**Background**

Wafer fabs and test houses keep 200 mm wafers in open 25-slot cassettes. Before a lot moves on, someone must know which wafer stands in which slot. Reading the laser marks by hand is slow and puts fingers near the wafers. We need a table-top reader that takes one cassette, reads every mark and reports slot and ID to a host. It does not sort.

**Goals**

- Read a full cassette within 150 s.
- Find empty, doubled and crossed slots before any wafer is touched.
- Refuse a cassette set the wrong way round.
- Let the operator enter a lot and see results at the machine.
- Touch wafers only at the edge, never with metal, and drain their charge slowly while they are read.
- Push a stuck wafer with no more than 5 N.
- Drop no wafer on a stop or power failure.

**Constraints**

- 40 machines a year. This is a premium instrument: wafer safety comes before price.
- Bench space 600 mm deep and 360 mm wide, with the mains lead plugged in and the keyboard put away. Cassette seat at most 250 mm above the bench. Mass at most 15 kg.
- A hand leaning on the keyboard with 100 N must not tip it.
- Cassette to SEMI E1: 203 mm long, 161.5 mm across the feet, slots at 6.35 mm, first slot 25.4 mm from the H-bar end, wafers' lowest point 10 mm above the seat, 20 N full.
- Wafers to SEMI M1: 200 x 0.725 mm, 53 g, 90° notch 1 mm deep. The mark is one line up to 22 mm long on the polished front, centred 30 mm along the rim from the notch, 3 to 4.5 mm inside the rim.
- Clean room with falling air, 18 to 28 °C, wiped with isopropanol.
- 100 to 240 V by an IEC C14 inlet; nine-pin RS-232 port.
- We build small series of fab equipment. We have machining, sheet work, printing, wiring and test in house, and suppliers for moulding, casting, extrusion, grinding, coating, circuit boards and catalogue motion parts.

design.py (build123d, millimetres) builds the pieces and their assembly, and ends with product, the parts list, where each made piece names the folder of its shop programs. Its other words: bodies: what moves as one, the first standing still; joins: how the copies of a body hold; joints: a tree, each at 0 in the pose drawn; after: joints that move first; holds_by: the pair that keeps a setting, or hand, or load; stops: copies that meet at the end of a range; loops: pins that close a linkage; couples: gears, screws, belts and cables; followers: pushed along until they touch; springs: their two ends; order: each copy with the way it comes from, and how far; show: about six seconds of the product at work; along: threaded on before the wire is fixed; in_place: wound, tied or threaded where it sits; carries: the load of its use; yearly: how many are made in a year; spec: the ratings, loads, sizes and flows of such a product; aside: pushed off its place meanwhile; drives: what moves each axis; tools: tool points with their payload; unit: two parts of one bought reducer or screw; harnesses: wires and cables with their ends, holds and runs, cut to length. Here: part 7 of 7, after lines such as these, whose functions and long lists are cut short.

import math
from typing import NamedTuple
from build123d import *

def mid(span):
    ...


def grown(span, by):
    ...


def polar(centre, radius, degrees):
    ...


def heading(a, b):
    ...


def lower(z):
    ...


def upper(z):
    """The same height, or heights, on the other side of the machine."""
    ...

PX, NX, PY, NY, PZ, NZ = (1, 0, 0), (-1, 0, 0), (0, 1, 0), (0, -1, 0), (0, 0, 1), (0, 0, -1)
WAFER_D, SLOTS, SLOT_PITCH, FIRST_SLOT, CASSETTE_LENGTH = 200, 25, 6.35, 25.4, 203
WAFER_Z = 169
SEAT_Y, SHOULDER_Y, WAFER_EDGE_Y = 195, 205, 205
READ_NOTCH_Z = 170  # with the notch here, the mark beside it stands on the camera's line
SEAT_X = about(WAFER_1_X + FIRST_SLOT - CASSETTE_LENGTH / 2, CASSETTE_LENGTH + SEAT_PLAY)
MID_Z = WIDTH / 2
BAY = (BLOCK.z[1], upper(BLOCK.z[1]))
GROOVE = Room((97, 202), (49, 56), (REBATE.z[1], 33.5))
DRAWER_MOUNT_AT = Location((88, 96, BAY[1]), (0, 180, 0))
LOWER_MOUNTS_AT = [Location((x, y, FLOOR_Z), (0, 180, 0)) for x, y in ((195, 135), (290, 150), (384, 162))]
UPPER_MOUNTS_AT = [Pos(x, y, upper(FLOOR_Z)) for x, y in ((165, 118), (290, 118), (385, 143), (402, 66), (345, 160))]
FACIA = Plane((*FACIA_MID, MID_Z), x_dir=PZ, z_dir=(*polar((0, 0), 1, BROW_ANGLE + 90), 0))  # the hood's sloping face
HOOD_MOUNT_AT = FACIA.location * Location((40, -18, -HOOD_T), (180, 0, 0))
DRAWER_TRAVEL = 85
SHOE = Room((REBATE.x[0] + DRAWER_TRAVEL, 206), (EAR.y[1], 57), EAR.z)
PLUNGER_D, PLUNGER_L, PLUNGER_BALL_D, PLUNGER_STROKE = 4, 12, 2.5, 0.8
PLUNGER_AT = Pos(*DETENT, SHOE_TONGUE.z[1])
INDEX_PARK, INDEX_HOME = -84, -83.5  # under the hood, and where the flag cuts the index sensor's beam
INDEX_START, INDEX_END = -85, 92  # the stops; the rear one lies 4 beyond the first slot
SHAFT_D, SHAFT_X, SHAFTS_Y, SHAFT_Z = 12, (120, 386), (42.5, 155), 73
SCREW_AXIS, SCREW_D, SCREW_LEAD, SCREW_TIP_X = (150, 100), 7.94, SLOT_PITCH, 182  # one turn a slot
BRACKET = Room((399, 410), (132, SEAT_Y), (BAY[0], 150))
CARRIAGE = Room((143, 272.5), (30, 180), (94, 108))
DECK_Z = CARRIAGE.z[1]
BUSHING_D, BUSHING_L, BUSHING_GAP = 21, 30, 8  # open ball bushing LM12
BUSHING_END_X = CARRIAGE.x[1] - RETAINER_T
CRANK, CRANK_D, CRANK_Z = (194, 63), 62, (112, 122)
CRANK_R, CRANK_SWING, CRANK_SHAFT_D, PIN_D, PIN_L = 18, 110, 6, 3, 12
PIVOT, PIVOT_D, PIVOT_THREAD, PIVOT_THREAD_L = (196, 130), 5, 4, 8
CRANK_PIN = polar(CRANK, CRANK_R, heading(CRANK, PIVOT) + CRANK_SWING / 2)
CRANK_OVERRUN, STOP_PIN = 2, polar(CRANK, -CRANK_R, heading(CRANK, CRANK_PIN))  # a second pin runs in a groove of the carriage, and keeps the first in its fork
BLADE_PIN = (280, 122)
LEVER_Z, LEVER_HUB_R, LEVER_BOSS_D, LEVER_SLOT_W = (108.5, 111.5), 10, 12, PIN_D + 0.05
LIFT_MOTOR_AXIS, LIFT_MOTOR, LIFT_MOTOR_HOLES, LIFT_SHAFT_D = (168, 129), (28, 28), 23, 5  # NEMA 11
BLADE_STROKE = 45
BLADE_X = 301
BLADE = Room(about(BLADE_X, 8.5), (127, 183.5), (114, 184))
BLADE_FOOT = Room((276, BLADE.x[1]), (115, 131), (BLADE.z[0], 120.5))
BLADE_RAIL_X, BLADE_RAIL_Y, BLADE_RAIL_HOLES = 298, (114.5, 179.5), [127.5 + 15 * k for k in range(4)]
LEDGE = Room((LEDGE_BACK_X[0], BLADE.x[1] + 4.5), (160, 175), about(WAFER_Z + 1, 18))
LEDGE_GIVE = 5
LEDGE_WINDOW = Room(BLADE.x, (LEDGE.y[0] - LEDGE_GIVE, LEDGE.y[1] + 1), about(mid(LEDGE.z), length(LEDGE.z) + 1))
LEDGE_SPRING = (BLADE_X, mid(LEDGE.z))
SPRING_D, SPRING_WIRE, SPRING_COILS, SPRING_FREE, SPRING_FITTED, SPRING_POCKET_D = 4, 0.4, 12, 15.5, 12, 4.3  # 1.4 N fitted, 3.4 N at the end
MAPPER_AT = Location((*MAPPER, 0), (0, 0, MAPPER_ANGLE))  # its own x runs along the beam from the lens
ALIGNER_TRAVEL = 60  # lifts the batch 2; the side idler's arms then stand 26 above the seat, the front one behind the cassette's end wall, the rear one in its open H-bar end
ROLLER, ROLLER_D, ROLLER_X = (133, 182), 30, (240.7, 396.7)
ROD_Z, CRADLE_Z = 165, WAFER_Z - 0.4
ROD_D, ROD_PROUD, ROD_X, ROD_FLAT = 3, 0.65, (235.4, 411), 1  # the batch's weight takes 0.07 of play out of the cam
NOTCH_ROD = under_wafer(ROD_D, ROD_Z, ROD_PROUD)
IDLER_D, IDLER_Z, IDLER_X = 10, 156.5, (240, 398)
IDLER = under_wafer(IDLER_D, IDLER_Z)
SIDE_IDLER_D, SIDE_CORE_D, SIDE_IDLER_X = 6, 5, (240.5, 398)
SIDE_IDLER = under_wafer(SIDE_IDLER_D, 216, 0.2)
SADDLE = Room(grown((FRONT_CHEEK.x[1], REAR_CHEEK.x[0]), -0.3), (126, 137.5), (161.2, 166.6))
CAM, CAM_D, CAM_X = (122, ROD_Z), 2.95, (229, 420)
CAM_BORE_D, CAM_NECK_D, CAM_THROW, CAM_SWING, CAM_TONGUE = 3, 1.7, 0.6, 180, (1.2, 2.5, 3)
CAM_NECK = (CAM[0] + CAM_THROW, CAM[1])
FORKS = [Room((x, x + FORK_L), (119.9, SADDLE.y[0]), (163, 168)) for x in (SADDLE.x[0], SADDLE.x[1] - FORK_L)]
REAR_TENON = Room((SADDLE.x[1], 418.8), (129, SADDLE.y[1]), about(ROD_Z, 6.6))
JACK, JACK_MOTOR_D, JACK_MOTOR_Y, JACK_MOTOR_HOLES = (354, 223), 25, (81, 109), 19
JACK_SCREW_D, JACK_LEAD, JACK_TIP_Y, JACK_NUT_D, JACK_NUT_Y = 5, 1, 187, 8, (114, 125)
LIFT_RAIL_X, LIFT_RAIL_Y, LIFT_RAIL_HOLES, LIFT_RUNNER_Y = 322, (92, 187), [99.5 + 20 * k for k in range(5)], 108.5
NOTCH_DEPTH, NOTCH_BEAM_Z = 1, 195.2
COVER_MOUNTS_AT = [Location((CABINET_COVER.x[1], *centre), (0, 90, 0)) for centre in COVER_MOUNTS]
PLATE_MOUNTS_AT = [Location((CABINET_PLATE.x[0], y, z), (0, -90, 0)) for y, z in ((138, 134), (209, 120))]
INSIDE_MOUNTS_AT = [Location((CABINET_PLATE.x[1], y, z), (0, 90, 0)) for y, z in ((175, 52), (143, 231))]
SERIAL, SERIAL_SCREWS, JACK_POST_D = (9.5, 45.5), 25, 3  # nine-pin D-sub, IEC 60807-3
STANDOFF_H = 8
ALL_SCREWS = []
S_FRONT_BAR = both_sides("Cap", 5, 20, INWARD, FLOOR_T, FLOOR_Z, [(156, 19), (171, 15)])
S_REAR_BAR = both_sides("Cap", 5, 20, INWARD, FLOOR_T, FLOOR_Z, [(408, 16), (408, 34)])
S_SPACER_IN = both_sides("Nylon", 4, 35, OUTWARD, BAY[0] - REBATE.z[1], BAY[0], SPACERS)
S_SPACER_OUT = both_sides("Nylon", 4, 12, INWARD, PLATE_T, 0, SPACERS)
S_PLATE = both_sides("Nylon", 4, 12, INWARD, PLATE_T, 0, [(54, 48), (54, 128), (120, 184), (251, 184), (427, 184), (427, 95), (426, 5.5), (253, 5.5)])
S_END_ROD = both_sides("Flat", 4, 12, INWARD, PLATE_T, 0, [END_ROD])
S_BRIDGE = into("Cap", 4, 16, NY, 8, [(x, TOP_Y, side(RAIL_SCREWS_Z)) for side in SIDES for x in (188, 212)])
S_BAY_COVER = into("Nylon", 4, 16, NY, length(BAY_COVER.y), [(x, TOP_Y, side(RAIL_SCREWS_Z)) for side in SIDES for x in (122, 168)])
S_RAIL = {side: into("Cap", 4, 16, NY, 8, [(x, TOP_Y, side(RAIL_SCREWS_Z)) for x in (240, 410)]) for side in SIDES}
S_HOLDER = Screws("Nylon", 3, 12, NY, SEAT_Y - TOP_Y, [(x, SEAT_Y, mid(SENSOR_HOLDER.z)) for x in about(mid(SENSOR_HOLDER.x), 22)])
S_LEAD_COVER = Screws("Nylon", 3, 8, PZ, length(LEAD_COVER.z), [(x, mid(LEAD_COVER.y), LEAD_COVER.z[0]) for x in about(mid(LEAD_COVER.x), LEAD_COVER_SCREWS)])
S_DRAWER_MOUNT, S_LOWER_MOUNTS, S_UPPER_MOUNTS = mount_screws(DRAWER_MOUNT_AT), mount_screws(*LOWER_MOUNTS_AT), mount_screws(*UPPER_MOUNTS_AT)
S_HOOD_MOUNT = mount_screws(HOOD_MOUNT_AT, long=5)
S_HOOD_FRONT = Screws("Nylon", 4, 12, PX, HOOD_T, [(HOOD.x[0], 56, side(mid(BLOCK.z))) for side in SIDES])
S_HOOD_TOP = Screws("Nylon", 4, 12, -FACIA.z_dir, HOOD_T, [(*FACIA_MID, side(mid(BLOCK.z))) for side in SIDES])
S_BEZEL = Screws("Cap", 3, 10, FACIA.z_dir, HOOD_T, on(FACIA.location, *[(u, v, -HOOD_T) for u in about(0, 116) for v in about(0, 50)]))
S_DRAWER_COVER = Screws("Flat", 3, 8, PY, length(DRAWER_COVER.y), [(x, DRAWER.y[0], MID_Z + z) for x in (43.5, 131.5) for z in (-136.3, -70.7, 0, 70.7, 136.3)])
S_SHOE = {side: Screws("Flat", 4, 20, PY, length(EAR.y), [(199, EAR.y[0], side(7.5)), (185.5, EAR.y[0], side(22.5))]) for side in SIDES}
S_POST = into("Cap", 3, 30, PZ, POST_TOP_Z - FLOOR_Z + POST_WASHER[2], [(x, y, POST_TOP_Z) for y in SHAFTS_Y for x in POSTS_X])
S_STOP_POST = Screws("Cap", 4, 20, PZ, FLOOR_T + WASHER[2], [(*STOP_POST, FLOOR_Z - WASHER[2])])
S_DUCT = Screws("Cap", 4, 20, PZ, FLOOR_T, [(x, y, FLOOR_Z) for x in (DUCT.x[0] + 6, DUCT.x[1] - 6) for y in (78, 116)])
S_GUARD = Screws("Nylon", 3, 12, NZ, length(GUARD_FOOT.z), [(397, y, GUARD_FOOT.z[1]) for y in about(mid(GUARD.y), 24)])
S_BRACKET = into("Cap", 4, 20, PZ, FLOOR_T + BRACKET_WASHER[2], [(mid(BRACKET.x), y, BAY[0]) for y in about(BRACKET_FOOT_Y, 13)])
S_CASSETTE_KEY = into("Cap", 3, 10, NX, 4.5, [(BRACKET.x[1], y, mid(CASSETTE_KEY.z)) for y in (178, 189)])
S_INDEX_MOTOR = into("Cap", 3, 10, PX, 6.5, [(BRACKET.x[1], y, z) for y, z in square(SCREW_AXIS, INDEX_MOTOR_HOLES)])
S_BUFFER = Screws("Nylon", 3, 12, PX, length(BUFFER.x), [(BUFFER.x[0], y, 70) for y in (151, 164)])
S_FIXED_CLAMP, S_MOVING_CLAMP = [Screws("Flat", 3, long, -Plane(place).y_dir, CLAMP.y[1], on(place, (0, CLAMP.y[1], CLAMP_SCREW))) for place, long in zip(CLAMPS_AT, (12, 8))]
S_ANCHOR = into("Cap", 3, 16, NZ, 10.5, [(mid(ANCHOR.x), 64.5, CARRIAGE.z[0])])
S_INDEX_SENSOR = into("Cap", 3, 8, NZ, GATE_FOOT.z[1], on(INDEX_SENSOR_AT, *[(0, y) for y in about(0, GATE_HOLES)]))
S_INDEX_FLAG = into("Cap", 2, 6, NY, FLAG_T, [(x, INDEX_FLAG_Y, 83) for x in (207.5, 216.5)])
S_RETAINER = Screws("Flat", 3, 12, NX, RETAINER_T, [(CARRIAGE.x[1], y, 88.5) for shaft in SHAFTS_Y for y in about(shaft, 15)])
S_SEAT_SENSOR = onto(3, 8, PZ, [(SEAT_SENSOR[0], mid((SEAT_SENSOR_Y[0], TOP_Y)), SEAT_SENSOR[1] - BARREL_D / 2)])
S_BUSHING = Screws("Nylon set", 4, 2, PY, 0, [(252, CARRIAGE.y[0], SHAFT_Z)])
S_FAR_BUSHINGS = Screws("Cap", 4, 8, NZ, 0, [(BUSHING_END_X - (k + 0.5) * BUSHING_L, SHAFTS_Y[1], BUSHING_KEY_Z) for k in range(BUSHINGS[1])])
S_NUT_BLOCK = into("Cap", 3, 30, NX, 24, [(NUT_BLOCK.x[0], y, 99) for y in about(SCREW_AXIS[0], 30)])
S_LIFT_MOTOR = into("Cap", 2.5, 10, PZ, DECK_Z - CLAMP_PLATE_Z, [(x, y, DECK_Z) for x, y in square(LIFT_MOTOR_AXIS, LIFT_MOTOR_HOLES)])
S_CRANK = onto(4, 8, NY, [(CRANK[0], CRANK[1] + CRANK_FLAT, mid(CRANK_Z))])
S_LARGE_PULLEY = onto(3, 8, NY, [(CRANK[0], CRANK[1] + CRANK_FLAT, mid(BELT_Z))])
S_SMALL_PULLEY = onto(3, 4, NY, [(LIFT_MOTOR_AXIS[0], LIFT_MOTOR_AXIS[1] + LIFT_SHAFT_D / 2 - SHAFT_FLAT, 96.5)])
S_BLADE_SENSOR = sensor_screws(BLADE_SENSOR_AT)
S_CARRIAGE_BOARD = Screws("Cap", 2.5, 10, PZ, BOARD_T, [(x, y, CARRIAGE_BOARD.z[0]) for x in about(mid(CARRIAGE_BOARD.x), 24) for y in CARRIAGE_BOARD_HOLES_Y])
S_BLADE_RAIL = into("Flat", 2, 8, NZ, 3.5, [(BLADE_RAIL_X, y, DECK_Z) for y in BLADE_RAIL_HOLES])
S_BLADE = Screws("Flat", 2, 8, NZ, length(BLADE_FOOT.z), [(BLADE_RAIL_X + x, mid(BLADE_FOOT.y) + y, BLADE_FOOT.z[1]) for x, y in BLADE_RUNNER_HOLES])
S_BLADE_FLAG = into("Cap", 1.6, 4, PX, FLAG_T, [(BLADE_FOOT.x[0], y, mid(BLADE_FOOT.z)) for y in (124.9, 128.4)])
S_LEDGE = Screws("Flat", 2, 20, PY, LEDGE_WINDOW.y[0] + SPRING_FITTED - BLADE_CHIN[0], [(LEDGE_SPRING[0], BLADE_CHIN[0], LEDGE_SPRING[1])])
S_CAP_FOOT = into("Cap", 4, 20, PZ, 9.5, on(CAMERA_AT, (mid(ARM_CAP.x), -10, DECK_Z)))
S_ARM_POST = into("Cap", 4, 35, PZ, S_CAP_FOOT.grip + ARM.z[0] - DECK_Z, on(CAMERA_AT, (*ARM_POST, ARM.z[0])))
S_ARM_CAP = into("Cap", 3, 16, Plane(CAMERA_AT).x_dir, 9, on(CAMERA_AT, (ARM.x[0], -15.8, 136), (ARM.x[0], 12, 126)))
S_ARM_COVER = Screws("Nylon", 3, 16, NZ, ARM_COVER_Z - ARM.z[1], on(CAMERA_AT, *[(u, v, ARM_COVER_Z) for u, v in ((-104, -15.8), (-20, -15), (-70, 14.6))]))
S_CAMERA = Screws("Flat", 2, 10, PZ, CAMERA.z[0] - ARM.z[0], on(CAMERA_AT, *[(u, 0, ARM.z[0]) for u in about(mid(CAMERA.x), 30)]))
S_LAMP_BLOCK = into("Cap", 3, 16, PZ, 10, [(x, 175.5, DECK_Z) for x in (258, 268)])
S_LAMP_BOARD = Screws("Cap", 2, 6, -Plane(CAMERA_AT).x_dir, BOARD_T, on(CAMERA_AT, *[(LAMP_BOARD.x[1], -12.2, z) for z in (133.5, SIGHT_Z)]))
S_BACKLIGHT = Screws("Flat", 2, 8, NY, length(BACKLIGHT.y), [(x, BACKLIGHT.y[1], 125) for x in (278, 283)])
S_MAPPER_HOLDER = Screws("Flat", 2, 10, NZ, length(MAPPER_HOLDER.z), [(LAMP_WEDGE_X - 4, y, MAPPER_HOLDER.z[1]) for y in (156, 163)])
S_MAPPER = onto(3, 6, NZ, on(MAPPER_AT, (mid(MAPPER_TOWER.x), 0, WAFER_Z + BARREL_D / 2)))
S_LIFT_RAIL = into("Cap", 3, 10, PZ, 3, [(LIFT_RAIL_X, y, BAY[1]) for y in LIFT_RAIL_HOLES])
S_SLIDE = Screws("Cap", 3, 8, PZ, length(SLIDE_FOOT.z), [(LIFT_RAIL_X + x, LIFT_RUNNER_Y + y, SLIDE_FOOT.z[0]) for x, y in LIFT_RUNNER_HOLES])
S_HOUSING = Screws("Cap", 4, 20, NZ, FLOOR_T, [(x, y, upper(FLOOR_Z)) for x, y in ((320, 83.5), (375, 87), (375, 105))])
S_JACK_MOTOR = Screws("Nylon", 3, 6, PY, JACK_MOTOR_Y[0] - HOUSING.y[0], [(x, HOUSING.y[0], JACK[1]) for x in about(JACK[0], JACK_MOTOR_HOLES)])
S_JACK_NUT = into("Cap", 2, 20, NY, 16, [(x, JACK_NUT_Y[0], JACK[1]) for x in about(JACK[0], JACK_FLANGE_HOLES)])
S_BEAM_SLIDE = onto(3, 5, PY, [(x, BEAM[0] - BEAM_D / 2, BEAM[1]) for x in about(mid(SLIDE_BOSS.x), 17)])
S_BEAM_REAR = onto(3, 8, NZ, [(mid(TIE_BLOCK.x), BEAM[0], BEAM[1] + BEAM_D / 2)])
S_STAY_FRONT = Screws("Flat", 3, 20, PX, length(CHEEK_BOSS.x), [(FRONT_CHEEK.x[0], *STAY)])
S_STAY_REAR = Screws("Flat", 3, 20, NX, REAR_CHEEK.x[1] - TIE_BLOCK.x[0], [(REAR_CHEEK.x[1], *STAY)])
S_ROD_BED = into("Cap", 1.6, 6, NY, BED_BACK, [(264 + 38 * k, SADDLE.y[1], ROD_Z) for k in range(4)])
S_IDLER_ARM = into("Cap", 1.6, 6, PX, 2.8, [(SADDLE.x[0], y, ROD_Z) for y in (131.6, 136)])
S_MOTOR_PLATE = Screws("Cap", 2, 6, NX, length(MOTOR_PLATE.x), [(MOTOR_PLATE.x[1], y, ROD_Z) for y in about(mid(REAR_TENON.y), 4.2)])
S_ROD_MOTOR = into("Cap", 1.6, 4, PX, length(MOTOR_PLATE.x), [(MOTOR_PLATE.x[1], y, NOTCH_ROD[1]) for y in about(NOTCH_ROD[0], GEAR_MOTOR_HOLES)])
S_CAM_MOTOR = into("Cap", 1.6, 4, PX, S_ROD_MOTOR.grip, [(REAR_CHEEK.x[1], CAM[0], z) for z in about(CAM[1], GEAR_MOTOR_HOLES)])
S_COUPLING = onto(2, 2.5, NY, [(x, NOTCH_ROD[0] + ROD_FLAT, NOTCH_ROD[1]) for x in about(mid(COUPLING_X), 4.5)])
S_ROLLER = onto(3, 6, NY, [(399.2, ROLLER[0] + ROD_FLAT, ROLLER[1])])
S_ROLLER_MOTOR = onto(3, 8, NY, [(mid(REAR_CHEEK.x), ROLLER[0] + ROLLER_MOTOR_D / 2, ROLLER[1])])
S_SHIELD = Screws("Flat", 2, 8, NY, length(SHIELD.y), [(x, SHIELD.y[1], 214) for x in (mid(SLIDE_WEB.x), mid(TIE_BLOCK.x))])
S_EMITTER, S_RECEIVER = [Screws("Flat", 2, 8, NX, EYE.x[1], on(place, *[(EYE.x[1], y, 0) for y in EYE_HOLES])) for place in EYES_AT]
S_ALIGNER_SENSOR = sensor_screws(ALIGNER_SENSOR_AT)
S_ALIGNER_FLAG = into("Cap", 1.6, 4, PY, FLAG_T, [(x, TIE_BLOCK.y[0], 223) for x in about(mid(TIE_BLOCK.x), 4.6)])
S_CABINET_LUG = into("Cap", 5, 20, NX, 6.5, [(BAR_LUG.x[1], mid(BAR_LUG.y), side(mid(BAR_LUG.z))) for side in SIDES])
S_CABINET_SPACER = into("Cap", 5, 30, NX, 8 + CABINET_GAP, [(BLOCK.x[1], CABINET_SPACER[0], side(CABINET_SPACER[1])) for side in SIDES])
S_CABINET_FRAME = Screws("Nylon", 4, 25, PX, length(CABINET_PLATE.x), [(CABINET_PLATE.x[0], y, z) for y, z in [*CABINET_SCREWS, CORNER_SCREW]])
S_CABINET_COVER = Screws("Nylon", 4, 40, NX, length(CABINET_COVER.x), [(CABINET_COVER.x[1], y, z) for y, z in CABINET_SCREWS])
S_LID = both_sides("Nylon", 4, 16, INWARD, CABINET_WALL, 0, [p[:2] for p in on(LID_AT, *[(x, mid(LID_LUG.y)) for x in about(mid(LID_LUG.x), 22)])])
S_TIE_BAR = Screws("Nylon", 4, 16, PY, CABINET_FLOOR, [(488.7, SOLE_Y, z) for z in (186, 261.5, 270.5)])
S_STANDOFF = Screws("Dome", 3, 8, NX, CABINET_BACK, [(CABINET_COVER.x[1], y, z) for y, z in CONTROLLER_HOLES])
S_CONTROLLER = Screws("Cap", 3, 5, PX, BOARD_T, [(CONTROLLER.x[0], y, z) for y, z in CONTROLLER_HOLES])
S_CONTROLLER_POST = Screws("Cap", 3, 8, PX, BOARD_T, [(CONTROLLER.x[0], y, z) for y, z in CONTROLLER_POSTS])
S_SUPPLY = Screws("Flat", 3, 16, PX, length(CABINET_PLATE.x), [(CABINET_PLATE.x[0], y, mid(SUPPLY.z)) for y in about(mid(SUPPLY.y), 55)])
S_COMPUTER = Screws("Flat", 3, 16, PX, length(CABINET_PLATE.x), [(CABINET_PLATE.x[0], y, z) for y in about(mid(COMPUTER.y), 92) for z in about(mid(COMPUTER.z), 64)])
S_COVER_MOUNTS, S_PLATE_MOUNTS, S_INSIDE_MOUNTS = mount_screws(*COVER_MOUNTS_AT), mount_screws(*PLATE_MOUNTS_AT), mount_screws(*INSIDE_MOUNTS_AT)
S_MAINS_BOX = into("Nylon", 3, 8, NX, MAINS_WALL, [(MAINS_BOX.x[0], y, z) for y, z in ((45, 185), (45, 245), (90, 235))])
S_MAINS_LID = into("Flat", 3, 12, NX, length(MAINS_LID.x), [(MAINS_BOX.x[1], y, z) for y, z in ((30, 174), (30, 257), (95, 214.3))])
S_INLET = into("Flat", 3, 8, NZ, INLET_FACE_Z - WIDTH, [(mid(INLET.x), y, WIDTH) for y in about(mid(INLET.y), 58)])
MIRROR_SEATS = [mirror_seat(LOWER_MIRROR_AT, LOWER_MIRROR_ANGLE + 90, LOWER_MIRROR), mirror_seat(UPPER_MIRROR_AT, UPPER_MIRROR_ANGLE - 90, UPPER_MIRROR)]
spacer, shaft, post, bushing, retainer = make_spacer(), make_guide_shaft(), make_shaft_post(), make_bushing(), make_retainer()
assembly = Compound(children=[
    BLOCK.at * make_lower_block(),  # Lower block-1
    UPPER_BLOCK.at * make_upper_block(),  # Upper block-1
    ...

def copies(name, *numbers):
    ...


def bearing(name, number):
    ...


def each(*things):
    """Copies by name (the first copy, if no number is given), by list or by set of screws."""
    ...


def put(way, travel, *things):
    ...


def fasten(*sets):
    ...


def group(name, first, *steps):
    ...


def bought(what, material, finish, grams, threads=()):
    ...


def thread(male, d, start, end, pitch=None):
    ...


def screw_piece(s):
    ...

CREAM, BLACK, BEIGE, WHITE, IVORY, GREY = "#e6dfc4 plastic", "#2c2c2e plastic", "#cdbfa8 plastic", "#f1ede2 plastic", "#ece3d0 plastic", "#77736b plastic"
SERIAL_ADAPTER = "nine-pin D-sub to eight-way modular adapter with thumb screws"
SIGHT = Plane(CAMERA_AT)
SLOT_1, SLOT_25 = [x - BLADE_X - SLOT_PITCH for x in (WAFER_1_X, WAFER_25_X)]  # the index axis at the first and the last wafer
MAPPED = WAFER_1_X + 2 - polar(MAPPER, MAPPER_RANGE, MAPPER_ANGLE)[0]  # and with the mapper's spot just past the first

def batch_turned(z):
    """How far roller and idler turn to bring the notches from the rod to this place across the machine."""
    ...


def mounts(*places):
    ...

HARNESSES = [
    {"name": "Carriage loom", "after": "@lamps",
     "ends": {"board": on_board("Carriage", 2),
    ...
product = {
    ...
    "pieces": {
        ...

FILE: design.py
        "Jack post": bought("D-sub jack post M3, hexagon 4.75", "brass C360", "nickel", 1, [thread(True, JACK_POST_D, (0, 0, 0), (0, 0, -7))]),
        "Adapter plug": bought(SERIAL_ADAPTER, "steel", "nickel", 7),
        "Adapter hood": bought(SERIAL_ADAPTER, "ABS", GREY, 14),
        "Adapter screw": bought(SERIAL_ADAPTER, "steel", "nickel", 3),
        "Standoff": bought("hexagon spacer M3 x 8, tapped through", "brass C360", "nickel", 1.3, [thread(False, 3, (0, 0, 0), (0, 0, STANDOFF_H))]),
        "Tie mount": bought("cable tie mount 28 x 28, for one M3 screw", "PA6", "#eadfb4 plastic", 2),
        **{s.name: screw_piece(s) for s in ALL_SCREWS},
    },
    "bodies": {
        "frame": ["Lower block-1"],
        "drawer": each("Drawer", "Drawer cover", "Keyboard", "Lower shoe", "Upper shoe", "Plunger", S_DRAWER_COVER, *S_SHOE.values()),
        "detent ball": each("Plunger ball"),
        "index screw": each("Index screw"),
        "carriage": each("Carriage", copies("Ball bushing", 1, 2, 3), copies("Retainer", 1, 2), "Nut block", "Index nut", "Carriage board", "Lift motor", "Belt",
                         copies("Crank bearing outer", 1, 2), "Pivot insert", "Pivot screw", "Blade rail", "Drain tag", "Home sensor-1", "Camera arm", "Arm cover", "Arm cap", "Arm post", "Camera",
                         copies("Nut block dowel", 1, 2), copies("Threaded insert", 1, 2), "Clamp plate", "Index flag", S_INDEX_FLAG,
                         "Lamp block", "Lamp board", "Backlight", S_BACKLIGHT, "Ribbon anchor", "Ribbon clamp-2", S_ANCHOR, S_MOVING_CLAMP, S_RETAINER, S_BUSHING, S_FAR_BUSHINGS, S_NUT_BLOCK, S_LIFT_MOTOR, S_BLADE_SENSOR, S_CARRIAGE_BOARD, S_BLADE_RAIL, S_ARM_POST,
                         S_CAP_FOOT, S_ARM_CAP, S_ARM_COVER, S_CAMERA, S_LAMP_BLOCK, S_LAMP_BOARD, "Mapper holder", "Mapper", S_MAPPER_HOLDER, S_MAPPER),
        "lift rotor": each("Lift motor shaft", "Small pulley", S_SMALL_PULLEY),
        "crank": each("Crank shaft", "Crank disc", copies("Crank pin", 1, 2), "Large pulley", copies("Crank bearing inner", 1, 2), S_CRANK, S_LARGE_PULLEY),
        "lever": each("Lever"),
        "blade": each("Blade", "Blade runner", "Blade pin", "Lower mirror", "Upper mirror", copies("Ledge pin", 1, 2), "Ledge spring", "Blade flag", S_BLADE, S_BLADE_FLAG),
        "ledge": each("Ledge", S_LEDGE),
        "aligner screw": each("Aligner screw"),
        "aligner": each("Aligner slide", "Aligner runner", "Aligner nut", "Shield", "Front cheek", "Rear cheek", "Beam", "Cheek pin", "Stay", "Tie block", copies("Lead bush", 1, 2), "Cam motor",
                        "Motor sleeve", "Roller motor", copies("Small bearing outer", 3, 4), "Roller bearing outer", "Aligner flag", S_ALIGNER_FLAG, S_SLIDE, S_JACK_NUT, S_BEAM_SLIDE, S_BEAM_REAR,
                        S_STAY_FRONT, S_STAY_REAR, S_CAM_MOTOR, S_ROLLER_MOTOR, S_SHIELD, "Notch emitter", "Notch receiver", S_EMITTER, S_RECEIVER),
        "cam": each("Cam shaft", "Cam motor shaft"),
        "saddle": each("Saddle", "Rod bed", S_ROD_BED, "Idler arm", "Motor plate", "Rod motor", copies("Small bearing outer", 1, 2, 5, 6), S_IDLER_ARM, S_MOTOR_PLATE, S_ROD_MOTOR),
        "notch rod": each("Notch rod", "Coupling", "Rod motor shaft", copies("Small bearing inner", 1, 2), S_COUPLING),
        "idler": each("Idler core", "Idler tube", copies("Small bearing inner", 3, 4)),
        "side idler": each("Side idler core", "Side idler tube", copies("Small bearing inner", 5, 6)),
        "roller": each("Roller core", "Roller tube", "Roller axle", "Roller bearing inner", "Roller motor shaft", S_ROLLER),
    },
    "joins": [
        *[[*each(a, b), "press"] for a, b in (
            ("Guide pin", "Lower rail"), ("Index nut", "Nut block"), ("Blade pin", "Blade"), ("Cheek pin", "Beam"), ("Cheek pin", "Front cheek"),
            ("Motor sleeve", "Rear cheek"), ("Roller axle", "Roller core"), ("Roller tube", "Roller core"), ("Roller bearing outer", "Front cheek"),
            *zip(copies("Dowel", 1, 2, 3, 4), ("Front bar", "Front bar", "Rear bar", "Rear bar")), *[(copy, "Carriage") for copy in copies("Ball bushing", 2, 3)],
            *[(f"{name} dowel-{n}", seat) for name, seat in (("Bracket", "Lower block"), ("Nut block", "Carriage")) for n in (1, 2)],
            *[(f"{name}-{n}", seat) for name, seat in (("Crank pin", "Crank disc"), ("Ledge pin", "Blade"), ("Crank bearing outer", "Carriage")) for n in (1, 2)],
            *zip(copies("Small bearing outer", 1, 2, 3, 4, 5, 6), ("Saddle", "Saddle", "Front cheek", "Rear cheek", "Idler arm", "Motor plate")),
            # The knurled inserts are melted into their holes
            *[(copy, "Carriage") for copy in ("Pivot insert", *copies("Threaded insert", 1, 2))], *[(copy, "Cabinet frame") for copy in copies("Threaded insert", 3, 4)],
            # The inner rings are push fits on journals of their own size
            ("Roller bearing inner", "Roller axle"), *[(copy, "Crank shaft") for copy in copies("Crank bearing inner", 1, 2)],
            *zip(copies("Small bearing inner", 1, 2, 3, 4, 5, 6), ("Notch rod", "Notch rod", "Idler core", "Idler core", "Side idler core", "Side idler core")),
            # The plugs hold by their contacts and pull off by hand; the adapter's hood is clipped on, and its screws turn in it
            ("Adapter plug", "Serial socket"), ("Mains plug", "Mains inlet"), *[(copy, "Adapter hood") for copy in ("Adapter plug", *copies("Adapter screw", 1, 2))])],
        *[[*each(a, b), "glue"] for a, b in (("Lower mirror", "Blade"), ("Upper mirror", "Blade"), ("Idler tube", "Idler core"), ("Side idler tube", "Side idler core"),
                                             ("Lead bush-1", "Tie block"), ("Lead bush-2", "Aligner slide"))],
        # Thread locker, where a screw turns or is shaken
        *[[screw, each(seat)[0], "glue"] for screws, seat in (("Pivot screw", "Pivot insert"), (S_LEDGE, "Ledge"), (S_COUPLING, "Coupling"), (S_SMALL_PULLEY, "Small pulley")) for screw in each(screws)],
    ],
    "joints": [
        {"name": "drawer", "type": "slide", "on": "frame", "moves": "drawer", "at": [mid(SHOE.x), mid(GROOVE.y), MID_Z], "axis": NX, "range": [0, DRAWER_TRAVEL],
         "holds_by": each("Plunger ball", "Lower block")},
        {"name": "detent", "type": "slide", "on": "drawer", "moves": "detent ball", "at": list(PLUNGER_AT.position), "axis": NZ, "range": [0, PLUNGER_STROKE]},
        {"name": "index", "type": "slide", "on": "frame", "moves": "carriage", "at": [BUSHING_END_X - BUSHING_L, SHAFTS_Y[1], SHAFT_Z], "axis": PX, "range": [INDEX_START, INDEX_END]},
        {"name": "index screw", "type": "hinge", "on": "frame", "moves": "index screw", "at": [BRACKET.x[1], *SCREW_AXIS], "axis": NX},
        {"name": "crank", "type": "hinge", "on": "carriage", "moves": "crank", "at": [*CRANK, mid(CARRIAGE.z)], "axis": NZ, "range": list(grown((0, CRANK_SWING), CRANK_OVERRUN))},
        {"name": "lift rotor", "type": "hinge", "on": "carriage", "moves": "lift rotor", "at": [*LIFT_MOTOR_AXIS, DECK_Z], "axis": NZ},
        {"name": "lever", "type": "hinge", "on": "carriage", "moves": "lever", "at": [*PIVOT, mid(LEVER_Z)], "axis": PZ},
        {"name": "blade", "type": "slide", "on": "carriage", "moves": "blade", "at": [BLADE_RAIL_X, mid(BLADE_FOOT.y), mid(LEVER_Z)], "axis": PY},
        {"name": "ledge", "type": "slide", "on": "blade", "moves": "ledge", "at": [LEDGE_SPRING[0], mid(LEDGE.y), LEDGE_SPRING[1]], "axis": NY, "range": [0, LEDGE_GIVE], "after": {"crank": CRANK_SWING}},
        # Only the controller and its home sensors keep the aligner down until the carriage is parked, and the carriage still until blade and aligner are down
        {"name": "aligner", "type": "slide", "on": "frame", "moves": "aligner", "at": [LIFT_RAIL_X, LIFT_RUNNER_Y, BAY[1] - 5], "axis": PY, "range": [0, ALIGNER_TRAVEL],
         "after": {"index": INDEX_PARK}},
        {"name": "aligner screw", "type": "hinge", "on": "frame", "moves": "aligner screw", "at": [JACK[0], JACK_MOTOR_Y[1], JACK[1]], "axis": NY},
        {"name": "cam", "type": "hinge", "on": "aligner", "moves": "cam", "at": [mid(CAM_X), *CAM], "axis": NX, "range": [0, CAM_SWING]},
        {"name": "saddle", "type": "slide", "on": "aligner", "moves": "saddle", "at": [mid(SADDLE.x), mid(REAR_TENON.y), ROD_Z], "axis": PY},
        {"name": "notch rod", "type": "hinge", "on": "saddle", "moves": "notch rod", "at": [mid(ROD_X), *NOTCH_ROD], "axis": PX},
        {"name": "idler", "type": "hinge", "on": "aligner", "moves": "idler", "at": [mid(IDLER_X), *IDLER], "axis": PX},
        {"name": "side idler", "type": "hinge", "on": "saddle", "moves": "side idler", "at": [mid(SIDE_IDLER_X), *SIDE_IDLER], "axis": PX},
        {"name": "roller", "type": "hinge", "on": "aligner", "moves": "roller", "at": [mid(ROLLER_X), *ROLLER], "axis": PX},
    ],
    "stops": [
        {"joint": "drawer", "at": 0, "between": each("Drawer", "Lower block")},
        {"joint": "drawer", "at": DRAWER_TRAVEL, "between": each("Lower shoe", "Lower block")},
        {"joint": "index", "at": INDEX_START, "between": each("Carriage", "Stop post")},
        {"joint": "index", "at": INDEX_END, "between": each("Nut block", "Buffer")},
        *[{"joint": "crank", "at": at, "between": each("Crank pin-2", "Carriage")} for at in grown((0, CRANK_SWING), CRANK_OVERRUN)],
        {"joint": "ledge", "at": 0, "between": each(S_LEDGE, "Blade")},
        {"joint": "ledge", "at": LEDGE_GIVE, "between": each("Ledge", "Blade")},
        {"joint": "aligner", "at": 0, "between": each("Aligner slide", "Aligner housing")},
        {"joint": "aligner", "at": ALIGNER_TRAVEL, "between": each("Aligner slide", "Upper rail")},
    ],
    "loops": [
        {"type": "slot", "between": ["lever", "crank"], "at": [*CRANK_PIN, mid(LEVER_Z)], "axis": PZ, "along": [*polar((0, 0), 1, heading(PIVOT, CRANK_PIN)), 0]},
        {"type": "slot", "between": ["lever", "blade"], "at": [*BLADE_PIN, mid(LEVER_Z)], "axis": PZ, "along": [*polar((0, 0), 1, heading(PIVOT, BLADE_PIN)), 0]},
        {"type": "slot", "between": ["saddle", "cam"], "at": [mid(FORKS[0].x), *CAM_NECK], "axis": PX, "along": PZ},
    ],
    "couples": [
        {"follows": "index screw", "drive": "index", "ratio": 360 / SCREW_LEAD, "between": each("Index screw", "Index nut"), "unit": True},
        {"follows": "aligner screw", "drive": "aligner", "ratio": 360 / JACK_LEAD, "between": each("Aligner screw", "Aligner nut"), "unit": True},
        {"follows": "lift rotor", "drive": "crank", "between": each("Small pulley", "Large pulley"), "belt": "Belt-1"},
    ],
    "followers": [{"joint": "detent", "between": each("Plunger ball", "Lower block"), "toward": -1}],
    "springs": [{"copy": "Ledge spring-1", "from": ["blade", [LEDGE_SPRING[0], LEDGE_WINDOW.y[0], LEDGE_SPRING[1]]], "to": ["ledge", [LEDGE_SPRING[0], LEDGE_WINDOW.y[0] + SPRING_FITTED, LEDGE_SPRING[1]]]}],
    # The lift motor's brake holds the blade whenever its driver is off. The others need none: the index axis lies level, the aligner's screw locks itself, and the cam rests past dead centre
    # The ratings are those at the controller's current limits. The crank's stalls it under 5 N where the blade meets a jammed wafer
    # Above that the controller lowers the lift motor's current with the crank's leverage, to a third at the top
    "drives": [
        {"joint": "index", "by": each("Index motor", "Index screw"), "rated": 45, "peak": 60, "speed": 60, "brake": False},
        {"joint": "crank", "by": each("Lift motor", "Lift motor shaft"), "rated": 0.12, "peak": 0.15, "speed": 180, "brake": True},
        {"joint": "aligner", "by": each("Aligner motor", "Aligner screw"), "rated": 35, "peak": 45, "speed": 12, "brake": False},
        {"joint": "notch rod", "by": each("Rod motor", "Rod motor shaft"), "rated": 0.04, "peak": 0.05, "speed": 720, "brake": False},
        {"joint": "cam", "by": each("Cam motor", "Cam motor shaft"), "rated": 0.03, "peak": 0.037, "speed": 240, "brake": False},
        {"joint": "roller", "by": each("Roller motor", "Roller motor shaft"), "rated": 0.15, "peak": 0.19, "speed": 120, "brake": False},
    ],

    "tools": [
        {"on": "Blade-1", "at": [BLADE_X, BLADE.y[1], WAFER_Z], "payload_kg": 0.11},  # two wafers
        {"on": "Saddle-1", "at": [mid(ROLLER_X), *NOTCH_ROD], "payload_kg": 1.33},  # the batch
    ],
    "harnesses": HARNESSES,
    "order": [
        {"put": each("Lower block")},
        put(NZ, 45, copies("Spacer", 1, 2, 3)), *fasten(S_SPACER_IN[lower]),
        put(PZ, 30, "Duct"), put(PZ, 30, "Stop post", "Index sensor", copies("Shaft post", 1, 2, 3, 4)),
        put(PZ, 30, copies("Guide shaft", 1, 2)),
        put(NZ, 45, "Washer", copies("Post washer", 1, 2, 3, 4)), *fasten(S_DUCT, S_STOP_POST, S_INDEX_SENSOR, S_POST),
        put(NZ, 45, mounts(*LOWER_MOUNTS_AT)), *fasten(S_LOWER_MOUNTS),
        put(PZ, 40, "Ribbon clamp-1"), *fasten(S_FIXED_CLAMP),
        group("lift motor", each("Lift motor", "Lift motor shaft"), put(NZ, 25, "Small pulley"), *fasten(S_SMALL_PULLEY)),
        group("crank disc", "Crank disc", put(NZ, 15, copies("Crank pin", 1, 2))),
        # The first bearing goes onto the bare shaft, and with it into the carriage. The second is pressed by both rings at once, while the shaft's end stands on the anvil
        group("crank shaft", "Crank shaft", put(NZ, 20, bearing("Crank", 1))),
        group("camera", "Camera arm", put(PZ, 30, "Camera"), *fasten(S_CAMERA),
              put(-SIGHT.x_dir, 10, "Arm cap"), *fasten(S_ARM_CAP)),
        group("lamps", "Lamp block", put(SIGHT.y_dir, 20, "Lamp board"), *fasten(S_LAMP_BOARD), put(PY, 10, "Backlight"), *fasten(S_BACKLIGHT),
              put(PZ, 10, "Mapper holder"), *fasten(S_MAPPER_HOLDER), put(-Plane(MAPPER_AT).x_dir, 20, "Mapper"), *fasten(S_MAPPER)),
        group("carriage", "Carriage",
              put(PX, 70, copies("Ball bushing", 1, 3)), put(PX, 40, "Ball bushing-2"), put(PX, 10, copies("Retainer", 1, 2)), *fasten(S_RETAINER, S_BUSHING, S_FAR_BUSHINGS),
              put(PY, 20, "Index flag"), *fasten(S_INDEX_FLAG),
              put(NZ, 65, "@crank shaft"), put(PZ, 25, bearing("Crank", 2)),
              put(PX, 15, copies("Threaded insert", 1, 2), copies("Nut block dowel", 1, 2)), put(PZ, 15, "Pivot insert"), put(PZ, 10, "Lever"), put(PZ, 15, "Pivot screw"),
              put(NZ, 40, "Large pulley"), *fasten(S_LARGE_PULLEY), put(PZ, 20, "@crank disc"), put(PY, 35, S_CRANK),
              put(PZ, 40, "@lift motor"), put(NZ, 45, "Clamp plate"), *fasten(S_LIFT_MOTOR), {"put": each("Belt"), "in_place": "wound"},  # the endless belt is slipped on before these screws are tightened
              put(PZ, 20, "Home sensor-1", "Arm post"), *fasten(S_BLADE_SENSOR),
              put(PZ, 60, "@camera"), *fasten(S_ARM_POST, S_CAP_FOOT),
              put(NZ, 35, "Carriage board"), *fasten(S_CARRIAGE_BOARD),
              put(PZ, 50, "@lamps"), *fasten(S_LAMP_BLOCK)),
        put(PX, 260, "@carriage"),
        # The free ends of ribbon and coax hang out of the duct's window, and are clamped to the anchor in the hand
        group("anchor", "Ribbon anchor", put(PY, 10, "Ribbon clamp-2"), *fasten(S_MOVING_CLAMP)),
        put(PX, 170, "@anchor"), *fasten(S_ANCHOR), put(PZ, 10, "Arm cover"), *fasten(S_ARM_COVER),
        group("index drive", "Index bracket", put(PX, 240, "Index motor", "Index screw", "Index nut"), *fasten(S_INDEX_MOTOR),
              put(NX, 10, "Buffer"), put(PX, 10, "Cassette key"), *fasten(S_BUFFER, S_CASSETTE_KEY), put(PZ, 40, "Nut block")),
        put(PX, 260, "@index drive"), put(NZ, 45, copies("Bracket washer", 1, 2)), put(PX, 45, S_NUT_BLOCK), *fasten(S_BRACKET), put(NZ, 60, copies("Bracket dowel", 1, 2)),
        group("ledge", "Ledge", put(NY, 15, "Ledge spring")),
        group("blade", "Blade", put(NZ, 10, "Blade pin"), put(MIRROR_SEATS[1][0].z_dir, 15, "Upper mirror"), put((*polar((0, 0), 1, 215), 0), 15, "Lower mirror"),
              put(PX, 15, "@ledge"), put(NY, 30, copies("Ledge pin", 1, 2)), put(NX, 10, "Blade flag"), *fasten(S_LEDGE, S_BLADE_FLAG)),
        put(PZ, 10, "Drain tag"), put(PZ, 70, "Blade rail", "Blade runner"), {**fasten(S_BLADE_RAIL)[0], "aside": {"Blade runner-1": [0, -8, 0]}},
        put(PZ, 30, "@blade"), *fasten(S_BLADE),
        group("front bar", "Front bar", put(NZ, 20, "Dowel-1"), put(PZ, 20, "Dowel-2")), group("rear bar", "Rear bar", put(NZ, 20, "Dowel-3"), put(PZ, 20, "Dowel-4")),
        put(PZ, 20, "Guard"), put(PZ, 20, "@front bar"), put(PZ, 20, "@rear bar"), *fasten(S_GUARD, S_FRONT_BAR[lower], S_REAR_BAR[lower]),
        group("drawer", "Drawer", put(NY, 20, "Keyboard"), put(NY, 10, "Drawer cover"), *fasten(S_DRAWER_COVER)),
        group("roller", "Roller core", put(PX, 170, "Roller tube"), put(NX, 20, "Roller axle"), *fasten(S_ROLLER)),
        group("idler", "Idler core", put(NX, 170, "Idler tube")), group("side idler", "Side idler core", put(NX, 170, "Side idler tube")),
        group("rear cheek", "Rear cheek", put(NX, 10, "Motor sleeve"), put(NX, 10, bearing("Small", 4)), put(PX, 15, "Cam motor", "Cam motor shaft"), put(PX, 10, "Notch receiver"),
              *fasten(S_CAM_MOTOR, S_RECEIVER)),
        group("front cheek", "Front cheek", put(PX, 10, bearing("Small", 3)), put(PX, 10, bearing("Roller", 1)), put(PX, 10, "Notch emitter"), *fasten(S_EMITTER)),
        group("tie block", "Tie block", put(NX, 15, "Lead bush-1"), put(NY, 10, "Aligner flag"), *fasten(S_ALIGNER_FLAG)), group("slide", "Aligner slide", put(NX, 25, "Lead bush-2")),
        group("rod motor", "Motor plate", put(NX, 10, bearing("Small", 6)), put(PX, 15, "Rod motor", "Rod motor shaft"), *fasten(S_ROD_MOTOR)),
        group("idler arm", "Idler arm", put(PX, 10, bearing("Small", 5))),
        group("aligner", "Saddle", put(PY, 20, "Rod bed"), *fasten(S_ROD_BED),
              put(NX, 10, bearing("Small", 1)), put(PX, 25, bearing("Small", 2)), put(NX, 180, "Notch rod"), put(PX, 15, "Coupling"),
              put(NZ, 20, "Cam shaft"), put(NZ, 15, "@idler"), put(PZ, 15, "@roller"),
              put(PX, 45, "@rear cheek"), put(NX, 10, "@tie block"), put(NX, 20, "Beam", "Stay"), *fasten(S_STAY_REAR), put(NX, 150, "@slide"), put(PY, 15, "Shield"), *fasten(S_SHIELD),
              put(NX, 15, "@idler arm"), *fasten(S_IDLER_ARM), put(NX, 20, "@front cheek"), put(NY, 25, "Cheek pin"), *fasten(S_STAY_FRONT, S_BEAM_SLIDE, S_BEAM_REAR),
              # The roller's motor comes late, as an anvil backs the roller through the empty sleeve while the front cheek is pressed on. The hub's screw is then tightened through the sleeve's hole
              put(PX, 45, "Roller motor", "Roller motor shaft"), *fasten(S_ROLLER_MOTOR),
              put(PX, 20, "@side idler"), put(PX, 30, "@rod motor"), *fasten(S_MOTOR_PLATE, S_COUPLING)),
        group("aligner drive", "Aligner housing", put(PY, 40, "Aligner motor", "Aligner screw", "Aligner nut"), *fasten(S_JACK_MOTOR)),
        group("upper side", "Upper block",
              put(PZ, 30, copies("Spacer", 4, 5, 6)), *fasten(S_SPACER_IN[upper]),
              put(NZ, 20, "Aligner rail", "Aligner runner"), {**fasten(S_LIFT_RAIL)[0], "aside": {"Aligner runner-1": [0, -28, 0]}},
              put(NZ, 20, "Home sensor-2", "Lead cover", mounts(DRAWER_MOUNT_AT)), put(PZ, 45, mounts(*UPPER_MOUNTS_AT)), *fasten(S_ALIGNER_SENSOR, S_LEAD_COVER, S_DRAWER_MOUNT, S_UPPER_MOUNTS),
              put(NZ, 40, "@aligner"), *fasten(S_SLIDE), put(NY, 120, "@aligner drive"), *fasten(S_HOUSING, S_JACK_NUT)),
        put(PZ, 120, "@upper side"), *fasten(S_FRONT_BAR[upper], S_REAR_BAR[upper]),
        put(NX, 210, "@drawer"), put(NZ, 40, "Lower shoe"), put(PZ, 40, "Upper shoe"), *fasten(*S_SHOE.values()), put(NZ, 30, "Plunger", "Plunger ball"),
        group("lower rail", "Lower rail", put(PZ, 25, "Guide pin")),
        group("upper rail", "Upper rail", put(NY, 10, "Sensor holder"), *fasten(S_HOLDER), put(PY, 35, "Cassette sensor"), *fasten(S_SEAT_SENSOR)),
        put(PY, 20, "Bridge"), put(PY, 20, "@lower rail"), put(PY, 40, "@upper rail"), *fasten(S_BRIDGE, *S_RAIL.values()),
        group("cabinet", "Cabinet frame",
              put(PZ, 15, copies("Threaded insert", 3, 4)), put(PX, 20, "Tie bar"), *fasten(S_TIE_BAR), put(PX, 40, "Serial socket"), put(PX, 40, copies("Jack post", 1, 2)),
              put(NX, 10, "Cabinet plate"), put(NX, 10, mounts(*PLATE_MOUNTS_AT)), put(PX, 50, mounts(*INSIDE_MOUNTS_AT)), *fasten(S_CABINET_FRAME, S_PLATE_MOUNTS, S_INSIDE_MOUNTS),
              put(PX, 50, "Power supply", "Computer"), *fasten(S_SUPPLY, S_COMPUTER)),
        put(PX, 15, copies("Conduit", 1, 2), "Small conduit", copies("Cabinet spacer", 1, 2)),
        put(PX, 20, "@cabinet"), *fasten(S_CABINET_LUG, S_CABINET_SPACER),
        put(PX, 50, "Mains box"), *fasten(S_MAINS_BOX), put(PZ, 40, "Mains inlet"), *fasten(S_INLET), put(PX, 20, "Mains lid"), *fasten(S_MAINS_LID),
        group("cover", "Cabinet cover", put(NX, 30, copies("Standoff", 1, 2, 3, 4)), *fasten(S_STANDOFF), put(NX, 30, "Controller board"), *fasten(S_CONTROLLER, S_CONTROLLER_POST),
              put(PX, 10, mounts(*COVER_MOUNTS_AT)), *fasten(S_COVER_MOUNTS)),
        put(PX, 30, "@cover"), *fasten(S_CABINET_COVER), put(PY, 30, "Cabinet lid"), *fasten(*S_LID.values()),
        put(PX, 60, "Adapter plug", "Adapter hood", copies("Adapter screw", 1, 2)),
        group("hood", "Hood", put(FACIA.z_dir, 10, "Display"), put(FACIA.z_dir, 15, "Bezel"), *fasten(S_BEZEL), put(FACIA.z_dir, 35, "Stop button"), put(-FACIA.z_dir, 25, "Button nut", mounts(HOOD_MOUNT_AT)),
              *fasten(S_HOOD_MOUNT)),
        put(FACIA.z_dir, 50, "@hood"), *fasten(S_HOOD_FRONT, S_HOOD_TOP),
        put(PY, 20, "Bay cover"), *fasten(S_BAY_COVER),
        put(NZ, 10, "Lower plate"), *fasten(S_PLATE[lower], S_SPACER_OUT[lower]), put(NY, 20, "End rod"), *fasten(S_END_ROD[lower]),
        put(PZ, 10, "Upper plate"), *fasten(S_PLATE[upper], S_SPACER_OUT[upper], S_END_ROD[upper]), put(PZ, 25, "Mains plug"),
    ],
    "show": [
        {"move": {"drawer": DRAWER_TRAVEL, "index": MAPPED}, "seconds": 0.6},
        {"move": {"index": INDEX_PARK}, "seconds": 0.9, "steady": True},
        {"move": {"aligner": ALIGNER_TRAVEL}, "seconds": 0.6},
        {"move": {"notch rod": 1440, "side idler": round(1440 * ROD_D / SIDE_IDLER_D)}, "seconds": 0.4, "steady": True},
        {"move": {"cam": CAM_SWING}, "seconds": 0.3},
        {"move": batch_turned(NOTCH_BEAM_Z), "seconds": 0.3},
        {"move": batch_turned(READ_NOTCH_Z), "seconds": 0.3},
        {"move": {"aligner": 0}, "seconds": 0.6},
        {"move": {"index": SLOT_25, "cam": 0}, "seconds": 0.3},
        {"move": {"crank": CRANK_SWING}, "seconds": 0.4},
        {"move": {"crank": 0}, "seconds": 0.4},
        {"move": {"index": SLOT_1}, "seconds": 0.7},
        {"move": {"crank": CRANK_SWING}, "seconds": 0.4},
        {"move": {"crank": 0}, "seconds": 0.4},
    ],
    "carries": [{"on": each("Bridge", "Upper rail", "Index bracket"), "newtons": 20, "way": NY}],  # a full cassette
    "spec": {"grams": 11000, "wafer": WAFER_D, "volts": 230, "watts": 40, "range_c": [18, 28], "rpm": 120,
             # Upright, as in use: the batch, two wafers, and a hand that leans on the keyboard
             "loads": [{"on": "Saddle-1", "newtons": 13, "way": NY}, {"on": "Blade-1", "newtons": 1.1, "way": NY}, {"on": "Drawer-1", "newtons": 100, "way": NY}],
             "work": [{"drive": "crank", "by": "motor", "out": "blade", "travel": BLADE_STROKE, "newtons": 1.4, "rated": 120},
                      {"drive": "cam", "by": "motor", "out": "saddle", "travel": 2 * CAM_THROW, "newtons": 14, "rated": 30}],
             "mates": [["Bridge-1", "cassette seat 200", [SEAT_X[0], SEAT_Y, WAFER_Z], PY], ["Index bracket-1", "NEMA 14", [BRACKET.x[1], *SCREW_AXIS], PX],
                       ["Carriage-1", "NEMA 11", [*LIFT_MOTOR_AXIS, DECK_Z], PZ], *[["Carriage-1", "bush seat LM12", [BUSHING_END_X, y, SHAFT_Z], PX] for y in SHAFTS_Y]]},
}
